Subject: Palletizing station for our packaging line customers

Hello,

We supply end-of-line equipment to builders of packaging machines, who set it behind their case sealers and sell the line as one. Many of their users still stack cartons by hand. We need a carton palletizing station built round a six-axis collaborative arm, about 200 a year.

The usual carton is 550 × 310 × 358 mm and weighs up to 14 kg. Some jobs run cartons up to 350 mm wide, and the change should need only hand tools. Cartons leave the sealer at 560 mm above the floor, up to eight a minute. They go on plastic pallets of 1200 × 1160 × 150 mm, stacked to 1600 mm including the pallet. The line must not stop while a full pallet is fetched. A hand pallet truck brings and takes the pallets.

The arm must carry 20 kg at its tool flange, gripper included. The flange must be ISO 9409-1-50-4-M6, because some builders fit their own tools. If the mains fails, a lifted carton must not drop.

The whole station, with both pallets, has to stand within 4 × 4 m and weigh under 700 kg. Taken apart for delivery, it must pass a 1.8 m wide doorway. Halls are dry but dusty, 5 to 35 °C, and we want IP54 for the electrics. There is one 230 V single-phase socket, 3 kW at most, and compressed air at 6 bar.

People walk past the station, so it must suit ISO 10218 and ISO/TS 15066, and the builder must be able to connect his own scanner and stop button.

We can pay about €40,000 per station. How you make it, and with whom, is up to you.

Regards,
Purchasing, end-of-line equipment

**Design reasoning**

## What the farthest carton asks of the arm

Two pallets are needed, so that one fills while the other is fetched. I put one on each side of the arm, with the infeed behind it and the trucks coming from the front. Both pallets at one side would send the arm past the first to reach the second.

A pallet pushed home covers x −440 to 760 and y 452 to 1612, measured from the arm's upright axis. The plinth is 902 mm wide to keep it there: J2's cap sweeps a radius of 351 mm, and beside a plinth of 718 mm a hand would have only 9 mm between the cap and a high stack. The farthest carton then has its middle at (485, 1457), a radius of 1536 mm. On a 1600 mm stack the wrist stands at 1943 mm for the top layer, and at 851 mm for the first.

## Why the arm stands on a post

An arm bolted low on the plinth would have its shoulder at about 413 mm. It would need links of 2.1 m together to reach the top far carton. A lifting column would solve that, but it adds a seventh axis that costs more than a fixed post. Instead the shoulder stands at 1362 mm, close to the middle of the wrist's two heights. Links of 817 and 705 mm then reach a stack top of 1642 mm at the farthest carton.

The space under the arm becomes the control cabinet, so no separate one takes floor. Its 1.9 mm sheet doesn't carry the arm. A 200 mm square tube with 8 mm walls does, and its head comes up through the roof with 2 mm of play all round. At J2's peak of 976 N m the tube sees only 2.7 MPa (976,000 × 100 / 36.2 million). It tilts by about 0.1 mrad, and that stiffness is what the section is for.

## Torque, axis by axis

Each joint stacks a crossed roller bearing, a cup strain wave gear, a frameless motor, a brake and two encoders round a hollow shaft. There are three sizes: one for J1 and J2, one for J3, one for J4 to J6. Sharing them gives longer runs.

- **J2:** 20 kg at 1.526 m is 299 N m, and I estimate 277 more for the arm itself. The motor gives 4.3 × 160 × 0.75 = 516 N m rated and 976 peak. The far corner is therefore about 12 % over the rating, for the seconds of a placing. J1 has the same drive and carries no weight in torque.
- **J3:** the load gives 20 × 9.81 × 0.842 = 165 N m, about 240 with the forearm, against 348 rated.
- **J4 to J6:** the gear limits these to 52 N m rated and 107 peak. With the tool plumb, J4 holds 27 N m of load. Tilted 30° about J5, a full load on the gripper's long stem takes about 46 N m. The same tilt forward on J4 takes about 70, so it is only for moments.

The brakes hold 8 × 160 = 1280 N m at J2, 480 at J3 and 120 in the wrist. J1's output bearing sees about 2 × 976 / 0.124 = 15.7 kN from the peak moment, against 50.9 kN static.

## Castings, tubes and the price

At 200 stations a year there are 400 shoulder, 200 elbow and 600 wrist housings. Die casting tools would weigh on each, and milling from solid would waste most of the block. The housings are sand cast in A356 and machined only at seats, faces and holes. The links are plain aluminium tubes, 115 × 4 and 84 × 3 mm, bonded into turned collars. At the upper tube's ends, turned down to 114 mm, 576 N m gives at most 18 MPa, and J2's peak 30. The glue there carries up to 976,000 / (π × 57² × 40) = 2.4 MPa; its fatigue is to be tested.

Plinth, cabinet and conveyor are laser-cut plate and sheet, sawn tube and welds, with little tooling beyond drill jigs. The 700 kg limit leaves room for simple thick plate: the deck is 12.7 mm, which gives M12 screws a full thread without nuts. The one piece that needs its own injection mould is the ABS hood over the arm's plug. Its tool is the first cost to question at this volume.

## Holding cardboard, also without mains

Single suction cups would need moving for each carton. A foam face of 380 × 240 mm with 64 cells takes them all. Each cell draws through a 0.6 mm hole, so an open one leaks little. With 16 cells open I expect 0.4 bar to remain: 48 × 314 mm² × 0.04 N/mm² = 600 N, against 137 N of carton.

An electric pump would stop with the mains. An air ejector in the gripper, with a vacuum valve that is open without current, goes on holding as long as there is air.

## Bringing every carton to the same place

Seventeen rollers at a pitch of 95 mm keep at least five under the usual carton. Chains link them to one gearmotor. At 104 rpm they run at 0.29 m/s, so the next carton arrives in about 2 s. It stops against a low bar at x 830. A plate ties the conveyor to the deck, so this place doesn't wander from what the arm has learnt. Polyethylene guides on slotted brackets set the lane from 300 to 394 mm.

A square tube on each side stops the pallets. A light sensor 20 mm before it answers only when a pallet is home to within about 20 mm. These bars come apart 750 mm from the middle, which leaves a body 1500 mm wide for the doorway.

## Power, air and lines

The 48 V supply feeds the arm through a fuse and two contactors. The controller plans the arm's moves for 40 A in all, as 50 A would take the station over 3 kW. The safety relay opens the contactors for the console's stop button or for the builder's devices, which plug in at the rear. As delivered, a safety-rated limit in the controller holds arm and carton to 0.25 m/s; the builder lifts it once his scanner is connected. J1 to J3 braking together at rated torque return 11.5 N m × 335 rad/s = 3.85 kW. A 0.82 ohm resistor on the post takes that at about 56 V. Peak torque would return nearly twice as much, so the controller must be set to brake no harder.

Two power cores, a signal cable and an air tube run through the hollow shafts up to J5, with slack over each drive board. Through J6 only the signal cable and the air go on. The air tube ends in a swivel at each joint. Foam bungs carry the lines in the links.

## Building and mending it

Joints are built and run in on the bench. The welded frames are coated, the bars are fitted to the plinth, the post is bolted to the deck, and the wired cabinet is lowered over it. The arm grows from the foot outward, its harness threaded before each seam is closed. Gripper and conveyor follow, then the floor anchors. A worn joint is swapped whole: its seam screws lie under silicone bands, and a dowel restores its angle.

## Check against the brief

- **20 kg at the flange:** met for the seconds of a placing, not as a lasting load at full reach. J2 is about 12 % over its rating at the far corner, though well under its peak. Whether its root mean square torque over a cycle stays under 516 N m is to be worked out; if not, it needs a larger drive. The gripper weighs between 4 and 5 kg, so a 14 kg carton fits.
- **Stack of 1600 mm:** met in reach, 1642 mm, if outer cartons go down first. The narrow passage between a full stack and J2's cap is to be tested.
- **Eight a minute:** to be tested with a scanner. J1 swings up to about 120° at 120°/s, so two swings take some 2 s of the 7.5, though the 40 A may slow them. Without a scanner it is missed: to the outer front carton, two swings of 96° at 1.466 m are 4.9 m, which take 20 s at 0.25 m/s. This rate therefore needs a scanner at every station, which the buyer has yet to agree to.
- **Cartons to 350 mm wide, infeed at 560 mm:** met; the guides open to 394 mm with a 5 mm hexagon key.
- **Pallet change without a stop:** missed with a scanner connected. The second pallet allows it, but a scanner that sees the person with the truck stops the whole arm.
- **Hand pallet truck:** met; the pallets stand on the floor, open to the front, and their channels are 107 mm high, for forks of 85 mm.
- **Tool flange:** met, with four M6 on a 50 mm circle, a 31.5 mm recess and a 6 mm dowel hole.
- **No dropped carton:** missed once the hall's line loses pressure; the station stores no air of its own.
- **Scanner and stop button:** met, by two sockets in the rear face.
- **4 × 4 m:** met, 3.5 × 3.33 m over bar toes, isolator knob and guide.
- **Doorway:** met, 1.5 m.
- **Under 700 kg:** met, about 617 kg, or 657 with both empty pallets.
- **3 kW:** met by the sum, and to be measured at the socket. The arm is planned for 48 V × 40 A, the controls take 240 W and the conveyor draws 350. With supplies of about 90 % efficiency that makes (48 × 40 + 240) / 0.9 + 350 = 2750 W. It stays under 3 kW down to 82 %. At 50 A it would be 3.02 kW, before controls.
- **Air at 6 bar:** about 0.5 bar is lost on the way, and the ejector needs 5; to be measured at full flow.
- **IP54, 5 to 35 °C, ISO 10218 and ISO/TS 15066:** to be tested. Without a scanner ISO/TS 15066 is missed, as J2's cap can trap a head against a high stack. The speed limit cures only the free blow to the chest: 120°/s at 1.536 m would be 3.2 m/s, while 0.25 m/s gives the chest at most 0.25 × √(25,000 N/m × 40 kg) = 250 N of the 280 allowed, however heavy the arm. A blow to the head, which ISO/TS 15066 wants prevented, it doesn't cure. The pressure under edges of carton and gripper has its own limit, and is to be measured.
- **€40,000:** not costed. Shared joints, sand castings and steelwork without dies serve it, but parts and labour must be priced before release.

Weak spots, none of which I accept: J2's cap passes 101 mm inside the pallets' edge, which spares a hand (100 mm) only if no carton bulges, but a forearm takes 120 mm and a head 300 (ISO 13854). High stacks should therefore stand outward on the pallet. The usual cartons, at most 2 × 550 mm deep, then leave 161 mm, still too little for a head. The joints have no hard stops; the controller limits them, but only its speed limit is safety-rated. Stops or safety-rated axis limits must be added before release. Freeing a trapped person means opening a cap and holding a brake lever, with the arm slung first.

Next steps, none of them in the model below yet; all five hold up its release:

1. Add an air receiver with a non-return valve, sized to feed the ejector until a hanging carton is propped. At 45 l/min, each minute takes 45 l of receiver if the pressure may fall only from 6 to 5 bar; how low it may fall with the carton still held is to be tried.
2. Give the controller a safety-rated limit on the space the arm may enter, in place of a stop, while someone fetches a pallet. The scanner's one input can't tell at which pallet he stands, so an input for each side, and the distance to keep, are to be worked out.
3. Bring the brake levers out through the caps, for use without tools, and keep a prop for the arm at the cabinet. How the levers are sealed and held safely while the arm sinks, and where the prop stands among full stacks, is to be worked out.
4. Keep J2's cap from trapping a head against a high stack where no scanner is connected; how far J1's force can be limited there is to be tried. Arm and carton must not strike a head there either; how to prevent that is to be worked out.
5. Give each joint a safety-rated axis limit or hard stops. J1 and J4 to J6 turn up to 360° each way, so a plain fixed stop won't do there.

design.py (build123d, millimetres) builds the pieces and their assembly, and ends with product, the parts list, where each made piece names the folder of its shop programs. Its other words: bodies: what moves as one, the first standing still; joins: how the copies of a body hold; joints: a tree, each at 0 in the pose drawn; stops: copies that meet at the end of a range; couples: gears, screws, belts and cables; cables: drawn only; order: each copy with the way it comes from, and how far; show: about six seconds of the product at work; yearly: how many are made in a year; spec: the ratings, loads, sizes and flows of such a product; drives: what moves each axis; tools: tool points with their payload; tolerances: datums, sizes and fits that matter, by piece. Part 1 of 6:

FILE: design.py
"""Carton palletizing station: a six-axis collaborative arm with a foam vacuum gripper, on a control
cabinet and a plinth between two pallets, fed by a chain-driven roller conveyor.
The origin lies on the floor under J1; x runs from the console to the conveyor."""
import math
from types import SimpleNamespace as Sizes

from build123d import *


# ---------------------------------------------------------------- screws, by thread
PITCH = {3: 0.5, 4: 0.7, 5: 0.8, 6: 1, 8: 1.25, 10: 1.5, 12: 1.75}  # ISO 261 coarse
CLEAR = {3: 3.4, 4: 4.5, 5: 5.5, 6: 6.6, 8: 9, 10: 11, 12: 13.5}  # ISO 273 medium
HEAD = {3: 5.5, 4: 7, 5: 8.5, 6: 10, 8: 13, 10: 16, 12: 18}  # ISO 4762
KEY = {3: 2.5, 4: 3, 5: 4, 6: 5, 8: 6, 10: 8, 12: 10}
SMALL_KEY = {3: 2, 4: 2.5, 5: 3, 6: 4, 8: 5}  # ISO 7380 and ISO 10642
BUTTON_HEAD = {3: 5.7, 4: 7.6, 5: 9.5, 6: 10.5, 8: 14}
SUNK_HEAD = 2.24  # ISO 10642, times the thread
LEAD_IN = 0.5  # chamfer on every spigot and seat
SLIP, PRESS, BOND = 0.04, 0.03, 0.06  # on the diameter: play of a pilot, grip of a press fit, room for adhesive
DOWEL_SLIP = 0.03  # on the diameter: play of a dowel in the piece that comes off
DOWEL_POSITION = 0.025  # the position zone of pilot and dowel hole in the tool flange
GEAR_PLAY = 0.01  # on the diameter, at each of the four pilots between flexspline and circular spline: 0.02 off centre at most
RING_GRIP, RING_PLAY = 0.012, 0.02  # a ball bearing's inner ring on its m5 journal, and a bonded outer ring in its seat
SPRING_WAVES = 4  # of the washer that preloads a motor shaft's bearings

# ---------------------------------------------------------------- the three sizes of joint
# A joint's z runs from its output end to its cap, its branch points along +x, its bulge along -x.
SHOULDER = Sizes(
    name="Shoulder", d=174, neck=172, length=228, bulge=24, bulge_z=25, bulge_rise=8, branch_z=96, branch_end=105,
    cap=18, cap_round=6, ribs=7, rib_pitch=11, groove=(5, 3.5), cap_screw=(4, 20), band=17,
    wall=8, branch_core=150, gear_wall=172, land=120, cap_top=7, cap_rim=13,
    seam=158, seat=168, seam_screw=(6, 16), seam_screws=12, dowel=(6, 12, 4), dish=(112, 11), hub_z=25, spline_z=59, stack_z=96,
    shield=6, casing=124, casing_flange=8, casing_z=143, shaft_end=38, shaft_bore=32, tube=(30, 27), shank=31, heat_screw=(4, 25),
    roller=Sizes(bore=80, d=165, width=22, pitch=124, roller=8.8, holes=10, inner=97, outer=148, m=5, sink=5.4,
                 outer_screw=25, inner_screw=25, static=50.9, grams=(1479, 1121)),
    gear=Sizes(size=45, ratio=160, d=155, width=19, circle=140, m=8, screw=45, teeth=114.3, boss=72, boss_t=10, bore=32,
               boss_circle=54, boss_screw=(12, 30), hub=(52, 7), set_screw=(4, 6), rated=523, peak=1147, grams=(1150, 460, 690)),
    motor=Sizes(d=115, stack=38, gap_d=87, bore=72, overhang=6.5, rim=2.8, slots=24, poles=28, torque=4.3, loss=35, rpm=3200,
                amps=37, peak_amps=70, core=3.2, lead_hole=8.5, grams=(944, 370, 532)),
    ball=Sizes(name="6808", bore=40, d=52, seal=50, spring=(51.6, 47.6, 0.6, 2.4, 100)),
    brake=Sizes(d=110, height=24, disc=88, hub=48, circle=98, screw=(4, 25), sink=5, torque=8, lever=77, grams=(1070, 130)))
ELBOW = Sizes(
    name="Elbow", d=150, neck=148, length=200, bulge=17, bulge_z=35, bulge_rise=7, branch_z=87, branch_end=90,
    cap=16, cap_round=5, ribs=7, rib_pitch=9, groove=(4, 3), cap_screw=(3, 16), band=14,
    wall=6, branch_core=124, gear_wall=148, land=107, cap_top=6, cap_rim=11,
    seam=134, seat=145, seam_screw=(5, 16), seam_screws=10, dowel=(6, 12, 4), dish=(96, 8), hub_z=22, spline_z=54, stack_z=90,
    shield=5, casing=90, casing_flange=6, casing_z=124, shaft_end=38, shaft_bore=32, tube=(30, 27), shank=31, heat_screw=(3, 25),
    roller=Sizes(bore=70, d=140, width=16, pitch=104, roller=7, holes=10, inner=84, outer=126, m=5, sink=5.4,
                 outer_screw=20, inner_screw=20, static=40, grams=(840, 500)),
    gear=Sizes(size=40, ratio=160, d=135, width=17, circle=120, m=6, screw=40, teeth=101.6, boss=66, boss_t=9, bore=32,
               boss_circle=50, boss_screw=(10, 25), hub=(52, 7), set_screw=(4, 6), rated=382, peak=841, grams=(850, 340, 510)),
    motor=Sizes(d=85, stack=26, gap_d=63, bore=51, overhang=5.5, rim=2.1, slots=18, poles=20, torque=2.9, loss=45, rpm=3200,
                amps=25, peak_amps=50, core=2.6, lead_hole=7.5, grams=(329, 185, 212)),
    ball=SHOULDER.ball,
    brake=Sizes(d=88, height=18, disc=66, hub=48, circle=76, screw=(4, 20), sink=4.5, torque=3, lever=66, grams=(485, 75)))
WRIST = Sizes(
    name="Wrist", d=88, neck=86, length=161, bulge=12, bulge_z=28, bulge_rise=4, branch_z=79, branch_end=57,
    cap=12, cap_round=4, ribs=5, rib_pitch=7, groove=(3.5, 1.5), cap_screw=(3, 12), band=12,
    wall=6, branch_core=68, gear_wall=80, land=54, cap_top=4, cap_rim=9,
    seam=75, seat=84, seam_screw=(4, 12), seam_screws=8, dowel=(4, 10, 3.5), dish=(50, 6), hub_z=17, spline_z=38.5, stack_z=64,
    shield=3, casing=55, casing_flange=4, casing_z=95, shaft_end=19.5, shaft_bore=16, tube=(14.5, 13), shank=15.2, heat_screw=(3, 20),
    roller=Sizes(bore=34, d=76, width=12, pitch=54, roller=5, holes=8, inner=42, outer=67, m=3, sink=3.3,
                 outer_screw=16, inner_screw=16, static=12, grams=(200, 120)),
    gear=Sizes(size=20, ratio=100, d=70, width=7.5, circle=62, m=3, screw=20, teeth=50.8, boss=32, boss_t=4.5, bore=16,
               boss_circle=24, boss_screw=(5, 12), hub=(29, 6), set_screw=(3, 4), rated=52, peak=107, grams=(130, 56, 84)),
    motor=Sizes(d=50, stack=25, gap_d=35, bore=26, overhang=4, rim=1.5, slots=12, poles=14, torque=0.75, loss=22, rpm=4500,
                amps=9, peak_amps=18, core=1.6, lead_hole=5, grams=(165, 32, 75)),
    ball=Sizes(name="6804", bore=20, d=32, seal=28, spring=(31.6, 28.2, 0.4, 1.6, 50)),
    brake=Sizes(d=55, height=14, disc=40, hub=25, circle=47, screw=(3, 16), sink=3.5, torque=1.2, lever=41, grams=(158, 22)))
SIZES = (SHOULDER, ELBOW, WRIST)
SEAM_GAP, SLIDE_RING = 1.2, 1  # between two housings that turn on each other, and the acetal ring in it
GASKET, GASKET_GAP = 1, 0.8  # as cut, and as squeezed
ROLLER_Z, BALL_WIDTH, SEAL_WIDTH, CASING_WALL = 1, 7, 4, 11
SPLINE_SCREWS, BOSS_SCREWS, SEAM_SINK, SEAM_PLAY = 12, 8, 0.3, 0.12
GEAR_EFFICIENCY, BAND_GRIP, V_RING, V_RING_STRETCH = 0.75, 0.5, 4.5, 0.03
DOWEL_PLAY, SOCKET_ROOM = 0.05, 0.5  # of a seam's dowel in its slot; by which a socket is deeper than its band
BRAKE_LEVER = Sizes(width=8, thick=3, under=2, over=14)  # under the brake's top, and over the board
RING_HUB = Sizes(thick=4, play=0.02, set_screw=(3, 4), collet=2, nut=2)  # what holds the two encoder rings
CAP_PANEL = 0.8  # depth of the flat panel beside the ribs

# Drive boards: one for J1 to J3 and one for the wrist
BOARD_T, BOARD_HOLE = 1.6, 3.2
# heat: the block's radius, width and length. bus, motor: socket and mated plug, whose lines leave sideways at the height `outlet`.
# pin: hole, pad and set-back of a power pole. rings, clamp: diameters of the two encoder rings, and of the inner one's nut
ARM_BOARD = Sizes(name="Arm", d=104, hole=33, flat=None, circle=80, standoff=10, socket_r=42, tracks=(21, 28.5), heat=(27, 15, 36),
                  rings=(47, 62), clamp=37, bus=(14, 26, 24), motor=(13, 27, 24), outlet=19, pin=(2.7, 4.5, 4))
WRIST_BOARD = Sizes(name="Wrist", d=66, hole=18, flat=28.5, circle=48, standoff=10, socket_r=26, tracks=(12.25, 17.5), heat=(16, 10, 24),
                    rings=(28, 40), clamp=19.5, bus=(9, 17, 17), motor=(8, 14, 17), outlet=12, pin=(1.7, 2.8, 2.3))
SHOULDER.board, ELBOW.board, WRIST.board = ARM_BOARD, ARM_BOARD, WRIST_BOARD
SOCKET_ANGLES = Sizes(bore=180, branch=55, motor=285, brake=148)
BRAKE_SOCKET, BRAKE_OUTLET = (5, 6, 6), 4.5
READ_HEAD, READ_GAP, READ_ANGLES = (4, 8, 2.5), 0.5, (35, 215)
GAP_PAD, PAD_GAP = 2.5, 2.4  # as cut, and between the bare board and its heat block
TUBE_BUSH = Sizes(grip=0.16, play=0.5, under=0.5, over=2.5, flange=3)  # pressed into the board, it keeps 0.3 of its play
WRIST_FUSE = Sizes(size=(26, 36, 16), sink=6, screw=(3, 16), terminals=(16, 10))
ARM_CORE, WRIST_CORE = 3.9, 2.6  # 6 and 2.5 mm2 in thin FEP
MAIN_CABLE, SIGNAL_CABLE, BRAKE_LEAD, MOTOR_CABLE, SENSOR_CABLE = 13, 3, 2.5, 7, 4
AIR_TUBE, WRIST_AIR_TUBE, REDUCER = 6, 4, (10, 33)  # up to the forearm, from there on, and the fitting between them
# The air's swivel stands on the axis over each board: diameters of tube, body and stem, and heights over the board
ARM_BOARD.swivel = Sizes(tube=AIR_TUBE, body=12.5, stem=11.5, stem_z=-4, leg=22, leg_z=22, grams=19)
WRIST_BOARD.swivel = Sizes(tube=WRIST_AIR_TUBE, body=10, stem=5.5, stem_z=-4, leg=18, leg_z=19, grams=10)
SWIVEL_LUG = (7, 1.5)
# The air tube lies on each axis, and the bus's three lines round it at the radius r, `spread` degrees apart. Beside the motor the
# tube runs down at x = air, and the lines at x = down, the middle one at y = aside. They turn `rise` above the place where they
# enter the next joint, which lies `lean` degrees from y toward z
SHOULDER.way = Sizes(r=8.6, spread=30, air=70, down=69, aside=10.5, pitch=4.3, rise=6, lean=35)
ELBOW.way = Sizes(r=8.6, spread=30, air=58, down=57, aside=10.5, pitch=4.3)
WRIST.way = Sizes(r=4.7, spread=42, air=33, down=31.5, aside=9, pitch=3.2, rise=0, lean=-35)
BORE_EXIT = 90  # degrees from the branch: here the lines leave the bore

for s in SIZES:  # the levels of the stack, from the output end
    s.top = s.length - s.cap - GASKET_GAP
    s.spigot = s.seam - SEAM_PLAY
    s.band_bore = s.seat - BAND_GRIP
    s.socket = s.band + SOCKET_ROOM
    s.land_z = ROLLER_Z + s.roller.width
    s.nose_z = s.spline_z - s.gear.hub[1]
    s.gear_top = s.spline_z + s.gear.width
    s.front_z = s.gear_top + SEAL_WIDTH + 2
    s.flange_z = s.gear_top + s.shield
    s.collar_z = s.flange_z + s.casing_flange
    s.stack_top = s.stack_z + s.motor.stack
    s.lead_z = (s.stack_top + s.casing_z) / 2
    s.brake_z = s.casing_z + CASING_WALL
    s.brake_top = s.brake_z + s.brake.height
    s.motor_ring_z, s.ring_bore = s.brake_top + 0.5, s.shaft_end - 1
    s.shaft_top = s.motor_ring_z + RING_HUB.thick
    s.output_ring_z = s.shaft_top + 0.5
    s.board_z = s.brake_top + s.board.standoff
    s.ring_top = s.board_z - READ_HEAD[2] - READ_GAP
    s.heat_height = round(s.length - s.cap - s.board_z - BOARD_T - PAD_GAP)

for s in SIZES:  # what a joint gives, in N m: the less of what its gear bears and what its motor drives
    s.per_amp = s.motor.torque / s.motor.amps * s.gear.ratio * GEAR_EFFICIENCY
    s.rated, s.peak = min(s.gear.rated, round(s.per_amp * s.motor.amps)), min(s.gear.peak, round(s.per_amp * s.motor.peak_amps))

# ---------------------------------------------------------------- links
UPPER_ARM, FOREARM, ARM_ELEVATION = 817, 705, 39.8
UPPER_TUBE, FORE_TUBE = (115, 4), (84, 3)  # diameter
SHOULDER_COLLAR = Sizes(length=69, socket=40, bore=134, offset=8, lip=168, cone=(156, 144, 47), neck=126)
ELBOW_COLLAR = Sizes(length=52, socket=40, bore=107, lip=146, bead=(136, 18), neck=124)
FORE_COLLAR = Sizes(length=52, socket=35, bore=104, lip=146, cone=(96, 20), neck=92)
WRIST_COLLAR = Sizes(length=51, socket=35, bore=56, bore_top=4, neck=90)
TUBE_SKIM, TUBE_BOND = 1, 0.15  # on the diameter: turned off a tube's ends, and room for adhesive
BUNG = Sizes(thick=5, inset=10, grip=2, line=16, pitch=6, slit=1.5)  # holds the lines in each end of a link
FOOT = Sizes(side=190, flange=30, height=117.8, pad=80, pad_z=55, plug_pad_z=68, bolts=156, bolt=(12, 35), sink=13)
FOOT_DOWEL, FOOT_DOWEL_Y = (8, 20), 85
BASE_PLUG = Sizes(m=32, thread=14, d=46, length=92)  # M32 x 1.5, shell size M40
BASE_PLUG_AT, BASE_AIR_AT = (-14, 41), (24, 41)  # y and z in the rear pad
GLAND = Sizes(m=16, thread=8, length=22, flats=20)  # M16 x 1.5
HOOD = Sizes(x0=113, x1=266, width=140, z0=13, top=71, skirt=10, neck=86, wall=3, rib=2.6, draft=0.6, screws=(89, 30))
TOOL_HUB = Sizes(rim_z=9, d=72, length=17, pilot=32, screw=(4, 20), circle=50)
TOOL_PLATE = Sizes(d=63, length=20, circle=50, m=6, recess=(31.5, 6), dowel=6, bore=18, sink=8)  # ISO 9409-1-50-4-M6
TOOL_DOWEL = Sizes(length=12, hole=7, hub=(25, 247.5), gripper=(32, 90))  # radius and angle in the two other flanges

# ---------------------------------------------------------------- gripper and carton
STEM = Sizes(length=184, d=30, wall=4, top=7, bottom_d=78, bottom=9, root=3, pilot=(32, 3), top_pilot=4, m=8)
COUPLING = Sizes(nose=(12, 12), body=22, collar=(22, 2))  # for the gripper's cable and air, in the middle of the tool flange
GRIPPER = Sizes(length=380, width=240, body=25, corner=4, face=4.76, foam=12,
                rim=12, roof=5, bay=(220, 100), bay_roof=8, bay_wall=10, radius=8, port=(72, -16, 8), plug=10,
                grid=(29, 27, 12, 8), nozzle=0.6, nozzle_mouth=(3, 3), cell=20, key_hole=6, vent=16)
EJECTOR = Sizes(x=72, y=7, size=(70, 82, 15), screws=(18, 22), sink=3.5)
GRIPPER_BOARD = Sizes(x=-72, size=(60, 80), holes=((-24, -34), (-24, 34), (24, -16), (24, 16)), boss=3,
                      sockets=((22, 0), (22, -30)), socket=(10, 12, 7))
CARTON, CARTON_WALL = (550, 310, 358), 4
PALLET = Sizes(length=1200, width=1160, height=150, x=5, y=1032, channel=(82, 386, 107), window=(175, 427, 37, 106))

# ---------------------------------------------------------------- plinth, pedestal, locating bars
# The plinth's width keeps the pallets, and the stacks on them, 100 clear of J2's cap
PLINTH = Sizes(length=1700, width=902, height=198, fork=(386, 571, 90, 168), plugs=(-818, 230), plug=(45, 38),
               deck=12.7, wall=6.35, ribs=(-170, 170, 380, 577), strip=(70, 9.53), anchor=14)  # plates
DUCT = Sizes(y=70, z=177, notch=(34, 17), tube=(30, 15, 1.5, 3), x0=-178, x1=610, riser_x=-213, riser_d=44)
# The cables under the deck: diameter, and place in the deck's grommet, whose y is also that in the duct
DUCT_LINES = {"gearmotor": (MOTOR_CABLE, (0, -9)), "carton": (SENSOR_CABLE, (-8, -1.5)),
              "near": (SENSOR_CABLE, (0, 4)), "far": (SENSOR_CABLE, (-8, 9.5))}
# A hand hole in the deck at each end of the duct: its middle and its size
FRONT_HAND_HOLE, REAR_HAND_HOLE = Sizes(at=(DUCT.riser_x, 50), size=(66, 120)), Sizes(at=(695, 0), size=(140, 440))
LID = Sizes(thick=3.04, rim=(10, 18), screw=(4, 12))  # over a hand hole
# The conveyor plugs into the plinth's rear wall. m x 1.5 screws into the wall, and the plug's nut on nose x 1
MOTOR_PLUG = Sizes(m=20, nose=18, d=26, length=66, at=(61, 125))
SENSOR_PLUG = Sizes(m=16, nose=12, d=15, length=52, at=(125, 125))
BULKHEAD = Sizes(thread=12, flats=4, nut=6, nose=16)  # lengths from the wall's face
PALLET_SENSOR = (740, 128)  # x and z in each side wall: only a pallet that is pushed home to its bar covers it
DRAIN = (200, 0)  # from the air filter, through the deck
SENSOR_THREAD = 12  # M12 x 1
BEAM = Sizes(x=805, z=147, side=90, wall=4, r=8, stub_end=750, bar_end=1698, plate=(164, 6.35), screws=(40, 100),
             tongue=80, tongue_wall=(8, 12), tongue_in=(150, 80), end_plate=12.7, toe=(39, 6.35), block=(7, 81), end_screws=(25, 60))
PEDESTAL = Sizes(side=200, wall=8, r=16, foot=(300, 260, 15.88), head=(220, 23), pad=6, gap=2, gasket=6,
                 bolts=(256, 70), vent=60, flange=15.88, head_circle=156, head_bolt=(12, 25), sink=13)
REGULATOR = Sizes(size=(36, 100, 45), z=450, port=30)  # on the pedestal's rear face, behind the hatch
RESISTOR = Sizes(size=(60, 240, 30), z=900)  # on the pedestal's front face, which takes its heat

# ---------------------------------------------------------------- cabinet
SHEET, BEND_R = 1.9, 2
CABINET = Sizes(front=-845, rear=300, half=165, top=1147, slope_x=-565, slope=45, front_half=142, chamfer_x=-805, seam=115,
                lip=20, sill=30, sill_screws=(-760, -600, -430, -145), sill_y=144, hood_hole=(228, 40))  # flanges
ROOF_LINES = {"bus": (MAIN_CABLE, (0, -10)), "air": (AIR_TUBE, (0, 8))}  # diameter, and place in the roof's grommet
DOOR = Sizes(x0=-790, x1=-228, z0=228, z1=1117, corner=241, gap=2, lock_x=-737, lock_z=(808, 316), swing=98,
             spacer=4.76, frame=6.35, land=10, rim=14, seal=(4, 8, 6.5), stiffener=(18, 36, 9.53), tongue=(60, 30, 4), ramp=(2, 11),
             pivot=40, hinge_z=(340, 1000), arm=(59, 18, 9.53), lug=(30, 29, 9.53), washer=2, earth_z=860)
HATCH = Sizes(z=515, size=(196, 376), gap=2, land=10, rim=18, frame=6.35, gasket=(3, 2), m=5)  # in the rear face
PANEL_HOLE, PANEL_NOTCH, PANEL_THREAD = 22.3, (3.2, 24.1), 22  # IEC 60947-5-1, M22 x 1.5
LOCK_HOLE = (22.5, 20.1)  # the flatted cut-out of quarter-turn locks
SCREEN = Sizes(size=(240, 165), down=147, cutout=(226, 151), depth=40)
CONSOLE_ROW, CONSOLE_PITCH = 311, 53  # down the slope, and across it
LAMPS, READY_BUTTONS, ISOLATOR_Z = (-481, 126), (97, 797), 688
VENT = Sizes(side=150, cutout=125, front_z=323, side_at=(-333, 1029), louvres=17)
REAR_FITTINGS = Sizes(y=-140, air=633, mains=474, network=397)
SAFETY_SOCKETS = Sizes(y=25, z=265, length=40)  # under the hatch: an outer stop button, and a scanner or light curtain
# Electrics
TRAY = Sizes(x=-470, z=735, size=(540, 390), y=-140, thick=4.76, earth=(-690, 770))
DECK_EARTH = (-750, -60)
RAIL = Sizes(x=-456, z=840, length=420, screws=400)  # EN 60715, 35 x 7.5
CONTROLLER = Sizes(x=-485, size=(410, 235, 307), screws=(430, 180))
RAIL_UNITS = {"Circuit breaker": ((36, 85, 70), (-615,)), "Terminal row": ((56, 60, 48), (-560,)),
              "Control supply": ((40, 125, 113), (-500,)), "Safety relay": ((45, 99, 115), (-450,)),
              "Contactor": ((45, 78, 90), (-400, -348)), "Motor starter": ((45, 90, 100), (-290,))}
TRAY_UNITS = {"Drive supply": ((278, 178, 64), (-571, 649)), "Mains filter": ((70, 60, 45), (-362, 595)),
              "Drive fuse": ((50, 25, 30), (-372, 665))}
EAR = 7  # from a unit's side to its screws

# ---------------------------------------------------------------- conveyor
FRAME = Sizes(x0=820, x1=2410, far_x1=2340, inner=195, top=555, tube=(80, 40, 3, 6), brace=(40, 3, 6), legs=(906, 2160),
              leg_z=85, brace_z=205, sole=9.53, sensor_y=100)
CLIP = Sizes(count=3, pitch=480, width=12, band=1.5, tab=2, aside=10, screw=(5, 8))  # for the gearmotor's cable, on the far long brace
UPPER_BRACES = ((893, 471), (2160, 460))  # x and z; set low, for a finger's 25 to every roller
TIE = Sizes(x0=795, width=80, thick=6.35, screws=(815, 50))  # from the conveyor to the deck
ROLLERS = Sizes(count=17, x=845, z=533, d=54, y=(-188, 147), rows=(159.5, 178), axle=11, shaft=15, bush=(19, 25, 3), play=0.8)
DRIVE_KEY = Sizes(side=5, length=14, in_shaft=3, in_hub=2.3)  # DIN 6885
RIVET_NUT = Sizes(m=6, d=9, head=11, plain=4.5, length=13)
TROUGH = Sizes(x0=814, x1=2410, y=149, z0=507, z1=557, notch=30, key_hole=11.5, cover=(84, 1.21))  # round the rollers' chains
RACK = Sizes(t=4.76, x0=817, x1=2404, z0=510, ear=23, screws=(0.5, 5.5, 10.5, 14.5))
STOP_BAR = Sizes(side=12.7, z=561, screw=(6, 16))  # the carton runs against it
CHAIN = Sizes(pitch=9.525, roller=6.35, inner=5.72, plate=8.26, pin=(3.28, 13.5), clip=3.3, teeth=12, span=10, drive_span=15,
              tooth=5.3, hub=26)  # ISO 606 06B-1
GUIDE = Sizes(length=1580, thick=20, height=53, lead_in=(60, 14), play=3, far_x=1605, post=46,
              screws=(-7, -2, 2, 7), floor=12, slide=6, sleeve=(9, 13, 1.5))  # screws, in roller pitches from the middle
BRACKET = Sizes(width=50, thick=7.94, end=10, slot=(16, 63), y=223)  # its slot sets a guide's face between 150 and 197
GEARMOTOR = Sizes(x=2317, side=104, box=80, round=145, cover=99, bolts=85, m=8, sprocket_y=264)
GUARD = Sizes(x0=2210, x1=2410, z0=325, z1=566, y=290, plate=9.53, screws=120, earth=(2235, 450))
SLOT_COVER = Sizes(width=50, under=13, thick=4.76, notch=16, screws=(36, 15), screw=(4, 16))  # about the drive roller's shaft
LEVELLER = Sizes(d=73, base=25, hexagon=10, stud=75, m=12)

X, Y, Z = Vector(1, 0, 0), Vector(0, 1, 0), Vector(0, 0, 1)
CONVEYOR_TOP = ROLLERS.z + ROLLERS.d / 2
GRIPPER_Z = CONVEYOR_TOP + CARTON[2] + GRIPPER.foam + GRIPPER.face + GASKET_GAP + GRIPPER.body
WRIST_Z = GRIPPER_Z + STEM.length + TOOL_PLATE.length + TOOL_HUB.length + WRIST.branch_z
SHOULDER_Z = CABINET.top + FOOT.height + SEAM_GAP + SHOULDER.branch_z
FOREARM_DROP = math.degrees(math.asin((SHOULDER_Z + UPPER_ARM * math.sin(math.radians(ARM_ELEVATION)) - WRIST_Z) / FOREARM))
UPPER_PLANE = SHOULDER.branch_end + SEAM_GAP + SHOULDER.branch_z + SHOULDER_COLLAR.offset  # beside J1
FORE_PLANE = UPPER_PLANE - 2 * ELBOW.branch_z - SEAM_GAP
WRIST_STEP = WRIST.branch_z + SEAM_GAP + WRIST.branch_end  # from one wrist axis to the next but one
TOOL_PLANE = FORE_PLANE + WRIST_STEP
TOOL_REACH = UPPER_ARM * math.cos(math.radians(ARM_ELEVATION)) + FOREARM * math.cos(math.radians(FOREARM_DROP)) + WRIST_STEP
BASE_TURN = -math.degrees(math.atan2(TOOL_PLANE, TOOL_REACH))
TOOL_X = math.hypot(TOOL_PLANE, TOOL_REACH)
STOP_X = math.floor(TOOL_X - CARTON[0] / 2)


def frame(origin, x, z):
    return Plane(origin, x_dir=x, z_dir=z).location


AHEAD = X.rotate(Axis.Z, BASE_TURN)
ASIDE = Z.cross(AHEAD)
ALONG_UPPER = AHEAD.rotate(Axis((0, 0, 0), -ASIDE), ARM_ELEVATION)
ALONG_FORE = AHEAD.rotate(Axis((0, 0, 0), ASIDE), FOREARM_DROP)
SHOULDER_AT = Z * SHOULDER_Z
ELBOW_AT = SHOULDER_AT + ALONG_UPPER * UPPER_ARM
WRIST_AT = ELBOW_AT + ALONG_FORE * FOREARM
FOOT_AT = Pos(0, 0, CABINET.top)
HOUSING_AT = {
    1: frame(Z * (SHOULDER_Z - SHOULDER.branch_z), ASIDE, Z),
    2: frame(SHOULDER_AT + ASIDE * (SHOULDER.branch_end + SEAM_GAP), ALONG_UPPER, ASIDE),
    3: frame(ELBOW_AT + ASIDE * (UPPER_PLANE - ELBOW.branch_z), -ALONG_UPPER, ASIDE),
    4: frame(WRIST_AT + ASIDE * (FORE_PLANE + WRIST.branch_z), -ALONG_FORE, -ASIDE),
    5: frame(WRIST_AT + ASIDE * TOOL_PLANE + AHEAD * WRIST.branch_z, -ASIDE, -AHEAD),
    6: frame((TOOL_X, 0, WRIST_Z - WRIST.branch_z), -AHEAD, Z)}
SHELL_AT = frame(ELBOW_AT + ASIDE * (FORE_PLANE + ELBOW.branch_z), ALONG_FORE, -ASIDE)
TOOL_AT = Pos(HOUSING_AT[6].position)
GRIPPER_AT = Pos(TOOL_X, 0, GRIPPER_Z)

# Each sheet of the cabinet has its outer face on its own z = 0 and its flanges toward +z.
SETBACK = BEND_R + SHEET  # from the outside of a square bend to where it starts
SHEET_TOP = CABINET.top - SHEET  # the walls end under the roof
SLOPE_RUN = CABINET.slope_x - CABINET.front
SLOPE_LENGTH = SLOPE_RUN / math.cos(math.radians(CABINET.slope))
CHAMFER = Vector(CABINET.chamfer_x - CABINET.front, CABINET.half - CABINET.front_half)
CHAMFER_BEND = math.degrees(math.atan2(CHAMFER.X, CHAMFER.Y))
MITRE = SHEET * math.tan(math.radians(90 - CHAMFER_BEND) / 2)  # front and side meet at their inner edges
ROOF_AT = frame((0, 0, CABINET.top), X, -Z)
FRONT_AT = frame((CABINET.front, 0, 0), Y, X)
REAR_AT = frame((CABINET.rear, 0, 0), -Y, -X)
NEAR_AT = frame((0, -CABINET.half, 0), -X, Y)
FAR_AT = frame((0, CABINET.half, 0), X, -Y)
CONSOLE_AT = frame((CABINET.slope_x, 0, CABINET.top), -Y, Z.rotate(Axis.Y, -CABINET.slope))  # seen from outside
TRAY_AT = frame((TRAY.x, TRAY.y, TRAY.z), X, -Y)
SCREEN_AT = CONSOLE_AT * Pos(0, -SCREEN.down)
CONSOLE_PLACES = [CONSOLE_AT * Pos(k * CONSOLE_PITCH, -CONSOLE_ROW) for k in range(-2, 3)]  # socket, three buttons, stop
LAMP_PLACES = [Pos(LAMPS[0], side * LAMPS[1], CABINET.top) for side in (-1, 1)]
READY_PLACES = [frame((CABINET.front, side * READY_BUTTONS[0], READY_BUTTONS[1]), -Y, -X) for side in (-1, 1)]
ISOLATOR_AT = frame((CABINET.front, 0, ISOLATOR_Z), -Y, -X)
FRONT_VENT_AT = frame((CABINET.front, 0, VENT.front_z), -Y, -X)
SIDE_VENT_AT = frame((VENT.side_at[0], -CABINET.half, VENT.side_at[1]), X, -Y)
AIR_AT, MAINS_AT, NETWORK_AT = [frame((CABINET.rear, REAR_FITTINGS.y, z), Y, X)
                                for z in (REAR_FITTINGS.air, REAR_FITTINGS.mains, REAR_FITTINGS.network)]
SAFETY_PLACES = [frame((CABINET.rear, side * SAFETY_SOCKETS.y, SAFETY_SOCKETS.z), Y, X) for side in (-1, 1)]
LOCK_PLACES = [frame((DOOR.lock_x, CABINET.half, z), -X, Y) for z in DOOR.lock_z]
LOCK_DEPTH = SHEET + DOOR.spacer + DOOR.frame  # from the door's face to the back of its frame
PIVOT_DEPTH = LOCK_DEPTH + DOOR.arm[1] / 2
PIVOT = Vector(DOOR.x1 + DOOR.pivot, CABINET.half - PIVOT_DEPTH)
DOOR_EARTH_X, FRAME_EARTH_X = DOOR.x1 - sum(DOOR.stiffener[:2]) / 2, DOOR.x1 + DOOR.gap + DOOR.land / 2
HATCH_AT = REAR_AT * Pos(0, HATCH.z)
PEDESTAL_AT = Pos(0, 0, PLINTH.height + PEDESTAL.foot[2])
REGULATOR_AT = frame((PEDESTAL.side / 2, 0, REGULATOR.z), Y, X)
RESISTOR_AT = frame((-PEDESTAL.side / 2, 0, RESISTOR.z), -Y, -X)
MOTOR_PLUG_AT, SENSOR_PLUG_AT = [frame((PLINTH.length / 2, *plug.at), Y, X) for plug in (MOTOR_PLUG, SENSOR_PLUG)]

ROLLER_PITCH = CHAIN.span * CHAIN.pitch
ROLLER_X = [ROLLERS.x + k * ROLLER_PITCH for k in range(ROLLERS.count)]
RACK_SCREWS = [ROLLERS.x + k * ROLLER_PITCH for k in RACK.screws]  # between two rollers
SPROCKET_R = CHAIN.pitch / 2 / math.sin(math.pi / CHAIN.teeth)
GEARMOTOR_Z = ROLLERS.z - math.sqrt((CHAIN.drive_span * CHAIN.pitch) ** 2 - (ROLLER_X[-1] - GEARMOTOR.x) ** 2)
CHAIN_ANGLE = math.degrees(math.atan2(ROLLERS.z - GEARMOTOR_Z, GEARMOTOR.x - ROLLER_X[-1]))  # of the drive chain, from -x toward z
FRAME_Y = FRAME.inner + FRAME.tube[1] / 2  # middle of rails and legs
FRAME_OUTER = FRAME.inner + FRAME.tube[1]
RAIL_BOTTOM = FRAME.top - FRAME.tube[0]
COVER_TOP = TROUGH.z1 + TROUGH.cover[1]  # under the rollers' tops
GUIDE_Y = CARTON[1] / 2 + GUIDE.play + GUIDE.thick / 2
GUIDE_X = {-1: ROLLERS.x + ROLLERS.count * ROLLER_PITCH / 2, 1: GUIDE.far_x}  # the near one's brackets lie between rollers
GUIDE_SCREWS = [k * ROLLER_PITCH for k in GUIDE.screws]
BRACKET_X = {side: [x + along for along in GUIDE_SCREWS] for side, x in GUIDE_X.items()}
STOP_BAR_AT = frame((STOP_X - STOP_BAR.side / 2, 0, STOP_BAR.z + STOP_BAR.side / 2), -X, Y)


# ================================================================ features that many pieces share
UP = (Align.CENTER, Align.CENTER, Align.MIN)
DOWN = (Align.CENTER, Align.CENTER, Align.MAX)
FLIP = Rot(180, 0, 0)
AIR = 0.1  # a hole starts this far above its face


def half_section(*corners):
    """Half the section of a round piece. Each corner is (diameter, z), or (diameter, z, chamfer)."""
    points = [Vector(corner[0] / 2, corner[1]) for corner in corners]
    outline = []
    for k, corner in enumerate(corners):
        if len(corner) == 2:
            outline.append(points[k])
        else:
            outline += [points[k] + (points[n % len(points)] - points[k]).normalized() * corner[2] for n in (k - 1, k + 1)]
    with BuildSketch(Plane.XZ) as sketch:
        with BuildLine():
            Polyline(*outline, close=True)
        make_face()
    return sketch.sketch


def ring_section(outer, inner, z0, z1, edge=0):
    corners = ((inner, z0), (outer, z0), (outer, z1), (inner, z1))
    return half_section(*[(*corner, edge) if edge else corner for corner in corners])


def outline(*points):
    with BuildSketch() as sketch:
        with BuildLine():
            Polyline(*points, close=True)
        make_face()
    return sketch.sketch


def oval(s, z, inset=0):
    """Section of a joint housing and its cap: a circle drawn out toward the bulge."""
    with BuildSketch(Plane.XY.offset(z)) as sketch:
        with Locations((-s.bulge / 2, 0)):
            SlotCenterToCenter(s.bulge, s.d - 2 * inset)
    return sketch.sketch


def box_section(width, height, wall, r):
    with BuildSketch() as sketch:
        RectangleRounded(width, height, r)
        RectangleRounded(width - 2 * wall, height - 2 * wall, r - wall, mode=Mode.SUBTRACT)
    return sketch.sketch


def circle_of(diameter, count, z, start=0):
    return [Rot(0, 0, start + k * 360 / count) * Pos(diameter / 2, 0, z) for k in range(count)]


def round_about(diameter, count, z, start=None):
    """Places on a cylinder, each with its z pointing outward."""
    return [at * Rot(0, 90, 0) for at in circle_of(diameter, count, z, 180 / count if start is None else start)]


def grid_of(dx, dy, nx, ny, z=0):
    return [Pos((i - (nx - 1) / 2) * dx, (j - (ny - 1) / 2) * dy, z) for i in range(nx) for j in range(ny)]


def turned_over(places):
    return [at * FLIP for at in places]


class Bore(BasePartObject):
    """A plain or stepped hole along -z: (diameter, depth), (diameter, depth), ..."""

    def __init__(self, *steps):
        corners, z = [(0, AIR)], AIR
        for d, depth in steps:
            corners += [(d, z), (d, -depth)]
            z = -depth
        super().__init__(Solid.revolve(half_section(*corners, (0, z)).face(), 360, Axis.Z), mode=Mode.SUBTRACT)


class TappedHole(BasePartObject):
    """A blind hole along -z for a screw that goes in by `engaged`: thread, core and the drill's point."""

    def __init__(self, m, engaged):
        core, thread = m - PITCH[m], round(engaged + 2 * PITCH[m], 1)
        core, depth = round(core + 0.01, 1), round(thread + 2 * PITCH[m], 1)
        section = half_section((0, AIR), (m, AIR), (m, -thread), (core, -thread), (core, -depth), (0, -depth - 0.3 * core))
        super().__init__(Solid.revolve(section.face(), 360, Axis.Z), mode=Mode.SUBTRACT)


class DowelHole(BasePartObject):
    """A blind hole along -z, reamed to grip a dowel, with the drill's point."""

    def __init__(self, dowel, depth):
        d = dowel - PRESS
        section = half_section((0, AIR), (d, AIR), (d, -depth), (0, -depth - 0.3 * d))
        super().__init__(Solid.revolve(section.face(), 360, Axis.Z), mode=Mode.SUBTRACT)


class SunkHole(BasePartObject):
    """A clearance hole along -z for a countersunk screw whose head lies `sink` under the face."""

    def __init__(self, m, depth, sink=0):
        mouth = SUNK_HEAD * m + 2 * sink
        section = half_section((0, AIR), (mouth + 2 * AIR, AIR), (CLEAR[m], (CLEAR[m] - mouth) / 2), (CLEAR[m], -depth), (0, -depth))
        super().__init__(Solid.revolve(section.face(), 360, Axis.Z), mode=Mode.SUBTRACT)


class Flange(BasePartObject):
    """Sheet bent up from an edge that runs along x; the flat lies at -y. Each fold is (angle, straight leg)."""

    def __init__(self, length, *folds):
        edge = Face(Wire.make_polygon([(-length / 2, 0, 0), (length / 2, 0, 0), (length / 2, 0, SHEET), (-length / 2, 0, SHEET)]))
        at, solids = Location(), []
        for angle, leg in folds:
            solids.append(Solid.revolve(edge, angle, Axis((0, 0, SETBACK), X)).moved(at))
            at = at * Pos(0, 0, SETBACK) * Rot(angle, 0, 0) * Pos(0, 0, -SETBACK)
            solids.append(Solid.extrude(edge, Y * leg).moved(at))
            at = at * Pos(0, leg, 0)
        super().__init__(solids[0].fuse(*solids[1:]))


def setback(angle):
    return SETBACK * math.tan(math.radians(angle) / 2)


def edge_at(x, y, toward):
    """The middle of a sheet's edge; `toward` is the angle from +x at which the flange leaves it."""
    return Pos(x, y) * Rot(0, 0, toward - 90)


def branch_mouth(s):
    return frame((s.branch_end, 0, s.branch_z), Z, X)


def slot_depth(s):
    return (s.band + s.dowel[0]) / 2 + SOCKET_ROOM


def seam_socket(s):
    """What is cut out of a mouth at z = 0 to take a spigot: the bore, the seat for the band, and the slot for the dowel."""
    with BuildPart() as cut:
        revolve(half_section((0, 0), (s.seam + 2 * LEAD_IN, 0), (s.seam, -LEAD_IN), (s.seam, -s.socket), (0, -s.socket)), Axis.Z)
        revolve(ring_section(s.neck + 8, s.seat, -s.band, 0), Axis.Z)
        Box(s.seat / 2 + 1, s.dowel[0] + DOWEL_PLAY, slot_depth(s), align=(Align.MIN, Align.CENTER, Align.MAX))
    return cut.part


def dowel_place(s, mouth_z=0):
    """On a spigot, between two screws. It clocks the seam, and the joint's encoders are zeroed against it."""
    return round_about(s.spigot, 1, mouth_z - s.band / 2, 0)[0]


class SeamHole(SunkHole):
    def __init__(self, s):
        super().__init__(s.seam_screw[0], (s.seat - s.seam) / 2 + 1, SEAM_SINK)


def seam_holes(s, mouth):
    return [mouth * at for at in round_about(s.seat, s.seam_screws, -s.band / 2)]


def seam_reach(s):
    """How far a seam screw goes into the spigot."""
    return s.seam_screw[1] + SEAM_SINK - (s.seat - s.seam) / 2


def cap_screw_places(s, z):
    r = (s.d - s.wall) / 2
    return [Pos(x, 0, z) * Rot(0, 0, angle) * Pos(r, 0) for x, angle in ((0, 45), (-s.bulge, 135), (-s.bulge, 225), (0, 315))]


def cap_seat(s):
    """Height of the cap under its screws' heads."""
    return s.cap_screw[1] - 2 * s.cap_screw[0] - GASKET_GAP


def heat_place(s):
    """Over the board's power transistors, which lie before the motor's socket."""
    return Rot(0, 0, SOCKET_ANGLES.motor) * Pos(s.board.heat[0], 0)


def heat_screws(s, z=0):
    return turned_over(grid_of(0, 2 * s.board.heat[2] / 3, 1, 2, z))


# ================================================================ the arm: made pieces
def housing_skin(s):
    """Neck, oval body and branch, as they come from the pattern."""
    with BuildPart() as skin:
        extrude(oval(s, s.bulge_z), s.top - s.bulge_z)
        underside = skin.faces().sort_by(Axis.Z)[0]
        chamfer(underside.edges(), s.bulge + 2, s.bulge_rise, reference=underside)
        Cylinder(s.neck / 2, s.bulge_z + s.bulge_rise + 1, align=UP, rotation=(0, 0, 180))
        with Locations(branch_mouth(s)):
            Cylinder(s.neck / 2, s.branch_end, align=DOWN)
    return skin.part


def housing_core(s):
    """The cast hollow: the room under the cap, the branch, and a pocket between gear wall and bulge."""
    pocket_z = s.bulge_z + s.bulge_rise + s.wall
    with BuildPart() as core:
        with Locations(branch_mouth(s)):
            Cylinder(s.branch_core / 2, s.branch_end, align=DOWN)
        Cylinder(s.gear_wall / 2, s.collar_z, align=UP, rotation=(0, 0, 180), mode=Mode.SUBTRACT)
        extrude(oval(s, s.collar_z, s.wall), s.top - s.collar_z)
        with BuildSketch(Plane.XY.offset(pocket_z)) as pocket:
            add(oval(s, 0, s.wall))
            Circle(s.gear_wall / 2, mode=Mode.SUBTRACT)
            Rectangle(s.d, 0.7 * s.d, align=(Align.MAX, Align.CENTER), mode=Mode.INTERSECT)
            fillet([v for v in pocket.vertices() if abs(v.Y) > 1], 2)
        extrude(amount=s.collar_z - pocket_z)
    return core.part


def housing_bore(s):
    """Seats of the output bearing and of the circular spline, with the land between them."""
    relief = s.roller.pitch + s.roller.roller
    return half_section((0, 0), (s.roller.d + 2 * LEAD_IN, 0), (s.roller.d, LEAD_IN), (s.roller.d, s.land_z), (relief, s.land_z),
                        (relief, s.land_z + 1), (s.land, s.land_z + 1), (s.land, s.spline_z), (s.gear.d, s.spline_z),
                        (s.gear.d, s.collar_z - 1), (s.gear.d + 2, s.collar_z), (0, s.collar_z))


def make_housing(s):
    roller, gear = s.roller, s.gear
    with BuildPart() as housing:
        add(housing_skin(s))
        add(housing_core(s), mode=Mode.SUBTRACT)
        revolve(housing_bore(s), Axis.Z, mode=Mode.SUBTRACT)
        with Locations(branch_mouth(s)):
            add(seam_socket(s), mode=Mode.SUBTRACT)
        with Locations(seam_holes(s, branch_mouth(s))):
            SeamHole(s)
        with Locations(turned_over(circle_of(roller.outer, roller.holes, s.land_z))):
            TappedHole(roller.m, roller.outer_screw - roller.width + roller.sink)
        with Locations(circle_of(gear.circle, SPLINE_SCREWS, s.spline_z, 15)):
            TappedHole(gear.m, gear.screw - (s.collar_z - s.spline_z))
        with Locations(cap_screw_places(s, s.top)):
            TappedHole(s.cap_screw[0], 2 * s.cap_screw[0])
    return housing.part


def shell_core(s):
    step_z = s.bulge_z + s.bulge_rise + s.wall
    with BuildPart() as core:
        extrude(oval(s, step_z, s.wall), s.top - step_z)
        Cylinder(s.branch_core / 2, step_z, align=UP, rotation=(0, 0, 180))
        with Locations(branch_mouth(s)):
            Cylinder(s.branch_core / 2, s.branch_end, align=DOWN)
    return core.part


def make_elbow_shell():
    """The forearm's half of the elbow: the elbow housing's pattern round a plain core."""
    s = ELBOW
    with BuildPart() as shell:
        add(housing_skin(s))
        add(shell_core(s), mode=Mode.SUBTRACT)
        for mouth in (branch_mouth(s), FLIP):
            with Locations(mouth):
                add(seam_socket(s), mode=Mode.SUBTRACT)
            with Locations(seam_holes(s, mouth)):
                SeamHole(s)
        with Locations(cap_screw_places(s, s.top)):
            TappedHole(s.cap_screw[0], 2 * s.cap_screw[0])
    return shell.part


def make_cap(s):
    m, (groove, groove_depth) = s.cap_screw[0], s.groove
    with BuildPart() as cap:
        extrude(oval(s, 0), s.cap)
        fillet(cap.edges().group_by(Axis.Z)[-1], s.cap_round)
        extrude(oval(s, 0, s.cap_rim), s.cap - s.cap_top, mode=Mode.SUBTRACT)
        with Locations(heat_place(s)):  # a boss for the heat block
            Box(*s.board.heat[1:], s.cap - s.cap_top, align=UP)
            with Locations(heat_screws(s)):
                TappedHole(s.heat_screw[0], s.heat_screw[1] - s.heat_height)
        with Locations([(k * s.rib_pitch, 0, s.cap) for k in range(s.ribs)]):  # grooves between the cooling ribs
            Box(groove, s.d, groove_depth, align=DOWN, mode=Mode.SUBTRACT)
        with BuildSketch(Plane.XY.offset(s.cap)) as panel:
            add(oval(s, 0, s.cap_rim))
            with Locations((-s.rib_pitch, 0)):
                Rectangle(s.d, s.d, align=(Align.MIN, Align.CENTER), mode=Mode.SUBTRACT)
            fillet(panel.vertices().group_by(Axis.X)[-1], 4)
        extrude(amount=-CAP_PANEL, mode=Mode.SUBTRACT)
        with BuildSketch(Plane.XY.offset(cap_seat(s))):  # notches for the screws' heads
            with Locations([at * Pos(s.wall / 2, 0) for at in cap_screw_places(s, 0)]):
                SlotCenterToCenter(s.wall, HEAD[m] + 1.5)
        extrude(amount=s.cap, mode=Mode.SUBTRACT)
        with Locations(cap_screw_places(s, cap_seat(s))):
            Bore((CLEAR[m], s.cap))
    return cap.part


def make_heat_block(s):
    """Hangs from the cap at z = 0, and leads the transistors' heat into it: with its pad about 1 K/W in the shoulder."""
    with BuildPart() as block:
        Box(*s.board.heat[1:], s.heat_height, align=DOWN)
        with Locations(heat_screws(s, -s.heat_height)):
            SunkHole(s.heat_screw[0], s.heat_height)
    return block.part


def make_tube_bush(s):
    """Pressed into the board, whose underside lies on z = 0. It runs clear of the cable tube's end, and keeps the lines off its edge."""
    b, (d, bore), top = TUBE_BUSH, s.tube, BOARD_T + TUBE_BUSH.over
    seat, flange = s.board.hole + b.grip, s.board.hole + b.flange
    with BuildPart() as bush:
        revolve(half_section((d + b.play, -b.under, 0.3), (seat, -b.under, 0.3), (seat, BOARD_T), (flange, BOARD_T), (flange, top, 0.3),
                             (bore, top, 1.5), (bore, BOARD_T + 0.5), (d + b.play, BOARD_T + 0.5)), Axis.Z)
    return bush.part


def make_cap_gasket(s):
    with BuildPart() as gasket:
        extrude(oval(s, 0), GASKET)
        extrude(oval(s, 0, s.wall + 1), GASKET, mode=Mode.SUBTRACT)
        with Locations(cap_screw_places(s, GASKET)):
            Bore((CLEAR[s.cap_screw[0]], GASKET))
    return gasket.part


def make_band(s):
    """Stretched over a ring of seam screws, and kept there by the shoulders on both sides; the mouth lies at z = 0."""
    with BuildPart() as band:
        revolve(ring_section(s.neck, s.band_bore, 0.4 - s.band, 0), Axis.Z)
    return band.part


def make_sliding_ring(s):
    with BuildPart() as ring:
        revolve(ring_section(s.neck - 1, s.seam + 0.4, 0, SLIDE_RING), Axis.Z)
    return ring.part


def bearing_side(s):
    """Corners of an output flange from its rim inward: pad and pilot for the bearing, hub for the flexspline."""
    pad, pilot = s.roller.pitch - s.roller.roller, s.roller.bore - GEAR_PLAY
    return ((pad, 0), (pad, ROLLER_Z), (pilot, ROLLER_Z), (pilot, s.hub_z - 1, LEAD_IN), (s.gear.boss, s.hub_z - 1),
            (s.gear.boss, s.hub_z), (s.gear.bore, s.hub_z, LEAD_IN))


def make_output_flange(s):
    """Its spigot stands on the socket's floor, which squares the axis and sets the seam's gap."""
    (dish, floor), end, (dowel, length, proud) = s.dish, -SEAM_GAP - s.socket, s.dowel
    with BuildPart() as flange:
        revolve(half_section((s.gear.bore, -floor, LEAD_IN), (dish, -floor), (dish, end, LEAD_IN), (s.spigot, end, LEAD_IN),
                             (s.spigot, 0, LEAD_IN), *bearing_side(s)), Axis.Z)
        with Locations(circle_of(s.roller.inner, s.roller.holes, ROLLER_Z)):
            Bore((CLEAR[s.roller.m], ROLLER_Z + floor))
        with Locations(circle_of(s.gear.boss_circle, BOSS_SCREWS, s.hub_z)):
            TappedHole(s.gear.boss_screw[0], s.gear.boss_screw[1] - s.gear.boss_t)
        with Locations(round_about(s.spigot, s.seam_screws, -SEAM_GAP - s.band / 2)):
            TappedHole(s.seam_screw[0], seam_reach(s))
        with Locations(dowel_place(s, -SEAM_GAP)):
            DowelHole(dowel, length - proud + 1)
    return flange.part


def tool_dowel_place(radius, angle, z):
    return Rot(0, 0, angle) * Pos(radius, 0, z)


def make_tool_hub():
    """The output flange of J6."""
    s, hub, floor = WRIST, TOOL_HUB, WRIST.dish[1]
    with BuildPart() as part:
        revolve(half_section((s.gear.bore, -floor, LEAD_IN), (hub.pilot, -floor), (hub.pilot, -hub.length, LEAD_IN),
                             (hub.d, -hub.length, 1.5), (hub.d, -hub.rim_z), (s.neck, -hub.rim_z, 2), (s.neck, -SEAM_GAP),
                             (s.spigot, -SEAM_GAP), (s.spigot, 0, 0.3), *bearing_side(s)), Axis.Z)
        with Locations(turned_over(circle_of(s.roller.inner, s.roller.holes, -hub.length))):
            Bore((HEAD[s.roller.m] + 1, hub.length - floor), (CLEAR[s.roller.m], hub.length + ROLLER_Z))
        with Locations(circle_of(s.gear.boss_circle, BOSS_SCREWS, s.hub_z)):
            TappedHole(s.gear.boss_screw[0], s.gear.boss_screw[1] - s.gear.boss_t)
        with Locations(turned_over(circle_of(hub.circle, 4, -hub.length, 22.5))):
            TappedHole(hub.screw[0], hub.screw[1] - TOOL_PLATE.length + TOOL_PLATE.sink)
        with Locations(tool_dowel_place(*TOOL_DOWEL.hub, -hub.length) * FLIP):
            Bore((TOOL_PLATE.dowel - PRESS, TOOL_DOWEL.hole))
    return part.part

def make_tool_plate():
    """The tool face lies on z = 0: ISO 9409-1-50-4-M6."""
    plate, (recess, recess_depth), pilot = TOOL_PLATE, TOOL_PLATE.recess, TOOL_HUB.pilot - SLIP
    with BuildPart() as part:
        revolve(half_section((recess, 0, LEAD_IN), (plate.d, 0, 1), (plate.d, plate.length, LEAD_IN), (pilot, plate.length),
                             (pilot, plate.length + 3, LEAD_IN), (plate.bore, plate.length + 3, 1), (plate.bore, recess_depth, 1),
                             (recess, recess_depth)), Axis.Z)
        with Locations(turned_over(circle_of(plate.circle, 4, 0, 45))):
            TappedHole(plate.m, 9)
        with Locations(turned_over(circle_of(plate.circle, 1, 0))):
            Bore((plate.dowel, plate.length))
        with Locations(turned_over(circle_of(TOOL_HUB.circle, 4, 0, 22.5))):
            Bore((HEAD[TOOL_HUB.screw[0]] + 1, plate.sink), (CLEAR[TOOL_HUB.screw[0]], plate.length))
        with Locations(tool_dowel_place(*TOOL_DOWEL.hub, plate.length)):
            Bore((plate.dowel + DOWEL_SLIP, TOOL_DOWEL.hole))
    return part.part


def make_cable_tube(s):
    """Pressed into the output flange up to its collar: it centres the flexspline, and shields the cables.
    The V-ring grips its shank, and the output encoder's ring stands on the shoulder at its top."""
    (d, bore), seat, pilot, floor = s.tube, s.gear.bore + PRESS, s.gear.bore - GEAR_PLAY, -s.dish[1]
    collar, pilot_top, top = s.gear.bore + 3, s.hub_z + s.gear.boss_t - 0.5, s.board_z + BOARD_T
    with BuildPart() as tube:
        revolve(half_section((bore, floor - 1.5, 0.3), (collar, floor - 1.5, LEAD_IN), (collar, floor), (seat, floor), (seat, s.hub_z - 2),
                             (pilot, s.hub_z - 1), (pilot, pilot_top), (s.shank, pilot_top), (s.shank, s.output_ring_z), (d, s.output_ring_z),
                             (d, top, 0.2), (bore, top, 0.3)), Axis.Z)
    return tube.part


def make_motor_shaft(s):
    end, journal, step, seat = s.shaft_end + PRESS, s.ball.bore + RING_GRIP, s.ball.bore + 3.5, s.motor.bore - BOND
    collar, plain, ring = s.motor.bore + 4, s.shaft_end - BOND, s.ring_bore - RING_HUB.play
    with BuildPart() as shaft:
        revolve(half_section(
            (s.shaft_bore, s.nose_z, 0.3), (end, s.nose_z, LEAD_IN), (end, s.gear_top - 1), (journal, s.gear_top),  # wave generator
            (journal, s.front_z + BALL_WIDTH), (step, s.front_z + BALL_WIDTH), (step, s.stack_z - 4),  # seal, front bearing
            (collar, s.stack_z - 4, 0.3), (collar, s.stack_z - 2), (seat, s.stack_z - 2), (seat, s.stack_top + 2, LEAD_IN),  # rotor
            (step, s.stack_top + 2), (step, s.casing_z), (journal, s.casing_z), (journal, s.brake_z),  # rear bearing
            (end, s.brake_z + 1), (end, s.brake_z + 12), (plain, s.brake_z + 12.5), (plain, s.motor_ring_z),  # brake hub
            (ring, s.motor_ring_z), (ring, s.shaft_top, 0.3), (s.shaft_bore, s.shaft_top, 0.3)), Axis.Z)  # encoder ring
    return shaft.part


def make_front_shield(s):
    """Between gear and motor: it holds the lip seal and the front bearing, and centres the casing. The gear's Oldham hub takes its play."""
    z, ball, spigot = s.gear_top, s.ball, s.motor.d + BOND - SLIP
    hub, relief, lip, seal_top = ball.d + 4, s.gear.teeth + 3, ball.seal - 2, s.gear_top + 1 + SEAL_WIDTH
    with BuildPart() as shield:
        revolve(half_section(
            (ball.seal, z + 1, LEAD_IN), (relief, z + 1), (relief, z), (s.gear.d - SLIP, z, LEAD_IN), (s.gear.d - SLIP, s.flange_z, LEAD_IN),
            (spigot, s.flange_z), (spigot, s.flange_z + 2.5, LEAD_IN), (hub, s.flange_z + 2.5), (hub, s.front_z + BALL_WIDTH, 0.3),
            (ball.d + RING_PLAY, s.front_z + BALL_WIDTH, LEAD_IN), (ball.d + RING_PLAY, s.front_z), (lip, s.front_z), (lip, seal_top),
            (ball.seal, seal_top)), Axis.Z)
        with Locations(circle_of(s.gear.circle, SPLINE_SCREWS, s.flange_z, 15)):
            Bore((CLEAR[s.gear.m], s.shield))
    return shield.part


def make_motor_casing(s):
    """A bell that holds the stator, the rear bearing with its wave spring, and the brake."""
    bore, room, seat = s.motor.d + BOND, s.motor.d - 2 * s.motor.rim + 1, s.ball.d + 0.01
    spring_top, lip = s.casing_z + BALL_WIDTH + s.ball.spring[3], s.ball.d - 6
    m, length = s.brake.screw
    with BuildPart() as casing:
        revolve(half_section(
            (bore, s.flange_z, LEAD_IN), (s.gear.d - SLIP, s.flange_z, LEAD_IN), (s.gear.d - SLIP, s.collar_z, LEAD_IN),
            (s.casing, s.collar_z), (s.casing, s.brake_z, LEAD_IN), (lip, s.brake_z, 0.3), (lip, spring_top), (seat, spring_top),
            (seat, s.casing_z, LEAD_IN), (room, s.casing_z), (room, s.stack_top), (bore, s.stack_top)), Axis.Z)
        with Locations(circle_of(s.gear.circle, SPLINE_SCREWS, s.collar_z, 15)):
            Bore((CLEAR[s.gear.m], s.casing_flange))
        with Locations(circle_of(s.brake.circle, 3, s.brake_z, 60)):
            TappedHole(m, length - s.brake.height + s.brake.sink)
        # The phases and the thermistor's wires leave here in a sleeve, under their socket; their contacts are clicked into the plug afterwards.
        with Locations(round_about(s.casing, 1, s.lead_z, SOCKET_ANGLES.motor)):
            Bore((s.motor.lead_hole, (s.casing - room) / 2 + 1))
    return casing.part


def power_pins(board, socket, poles):
    """Where the power poles of a socket stand."""
    return [(-board.pin[2], (k - (poles - 1) / 2) * round(socket[1] / poles, 1)) for k in range(poles)]
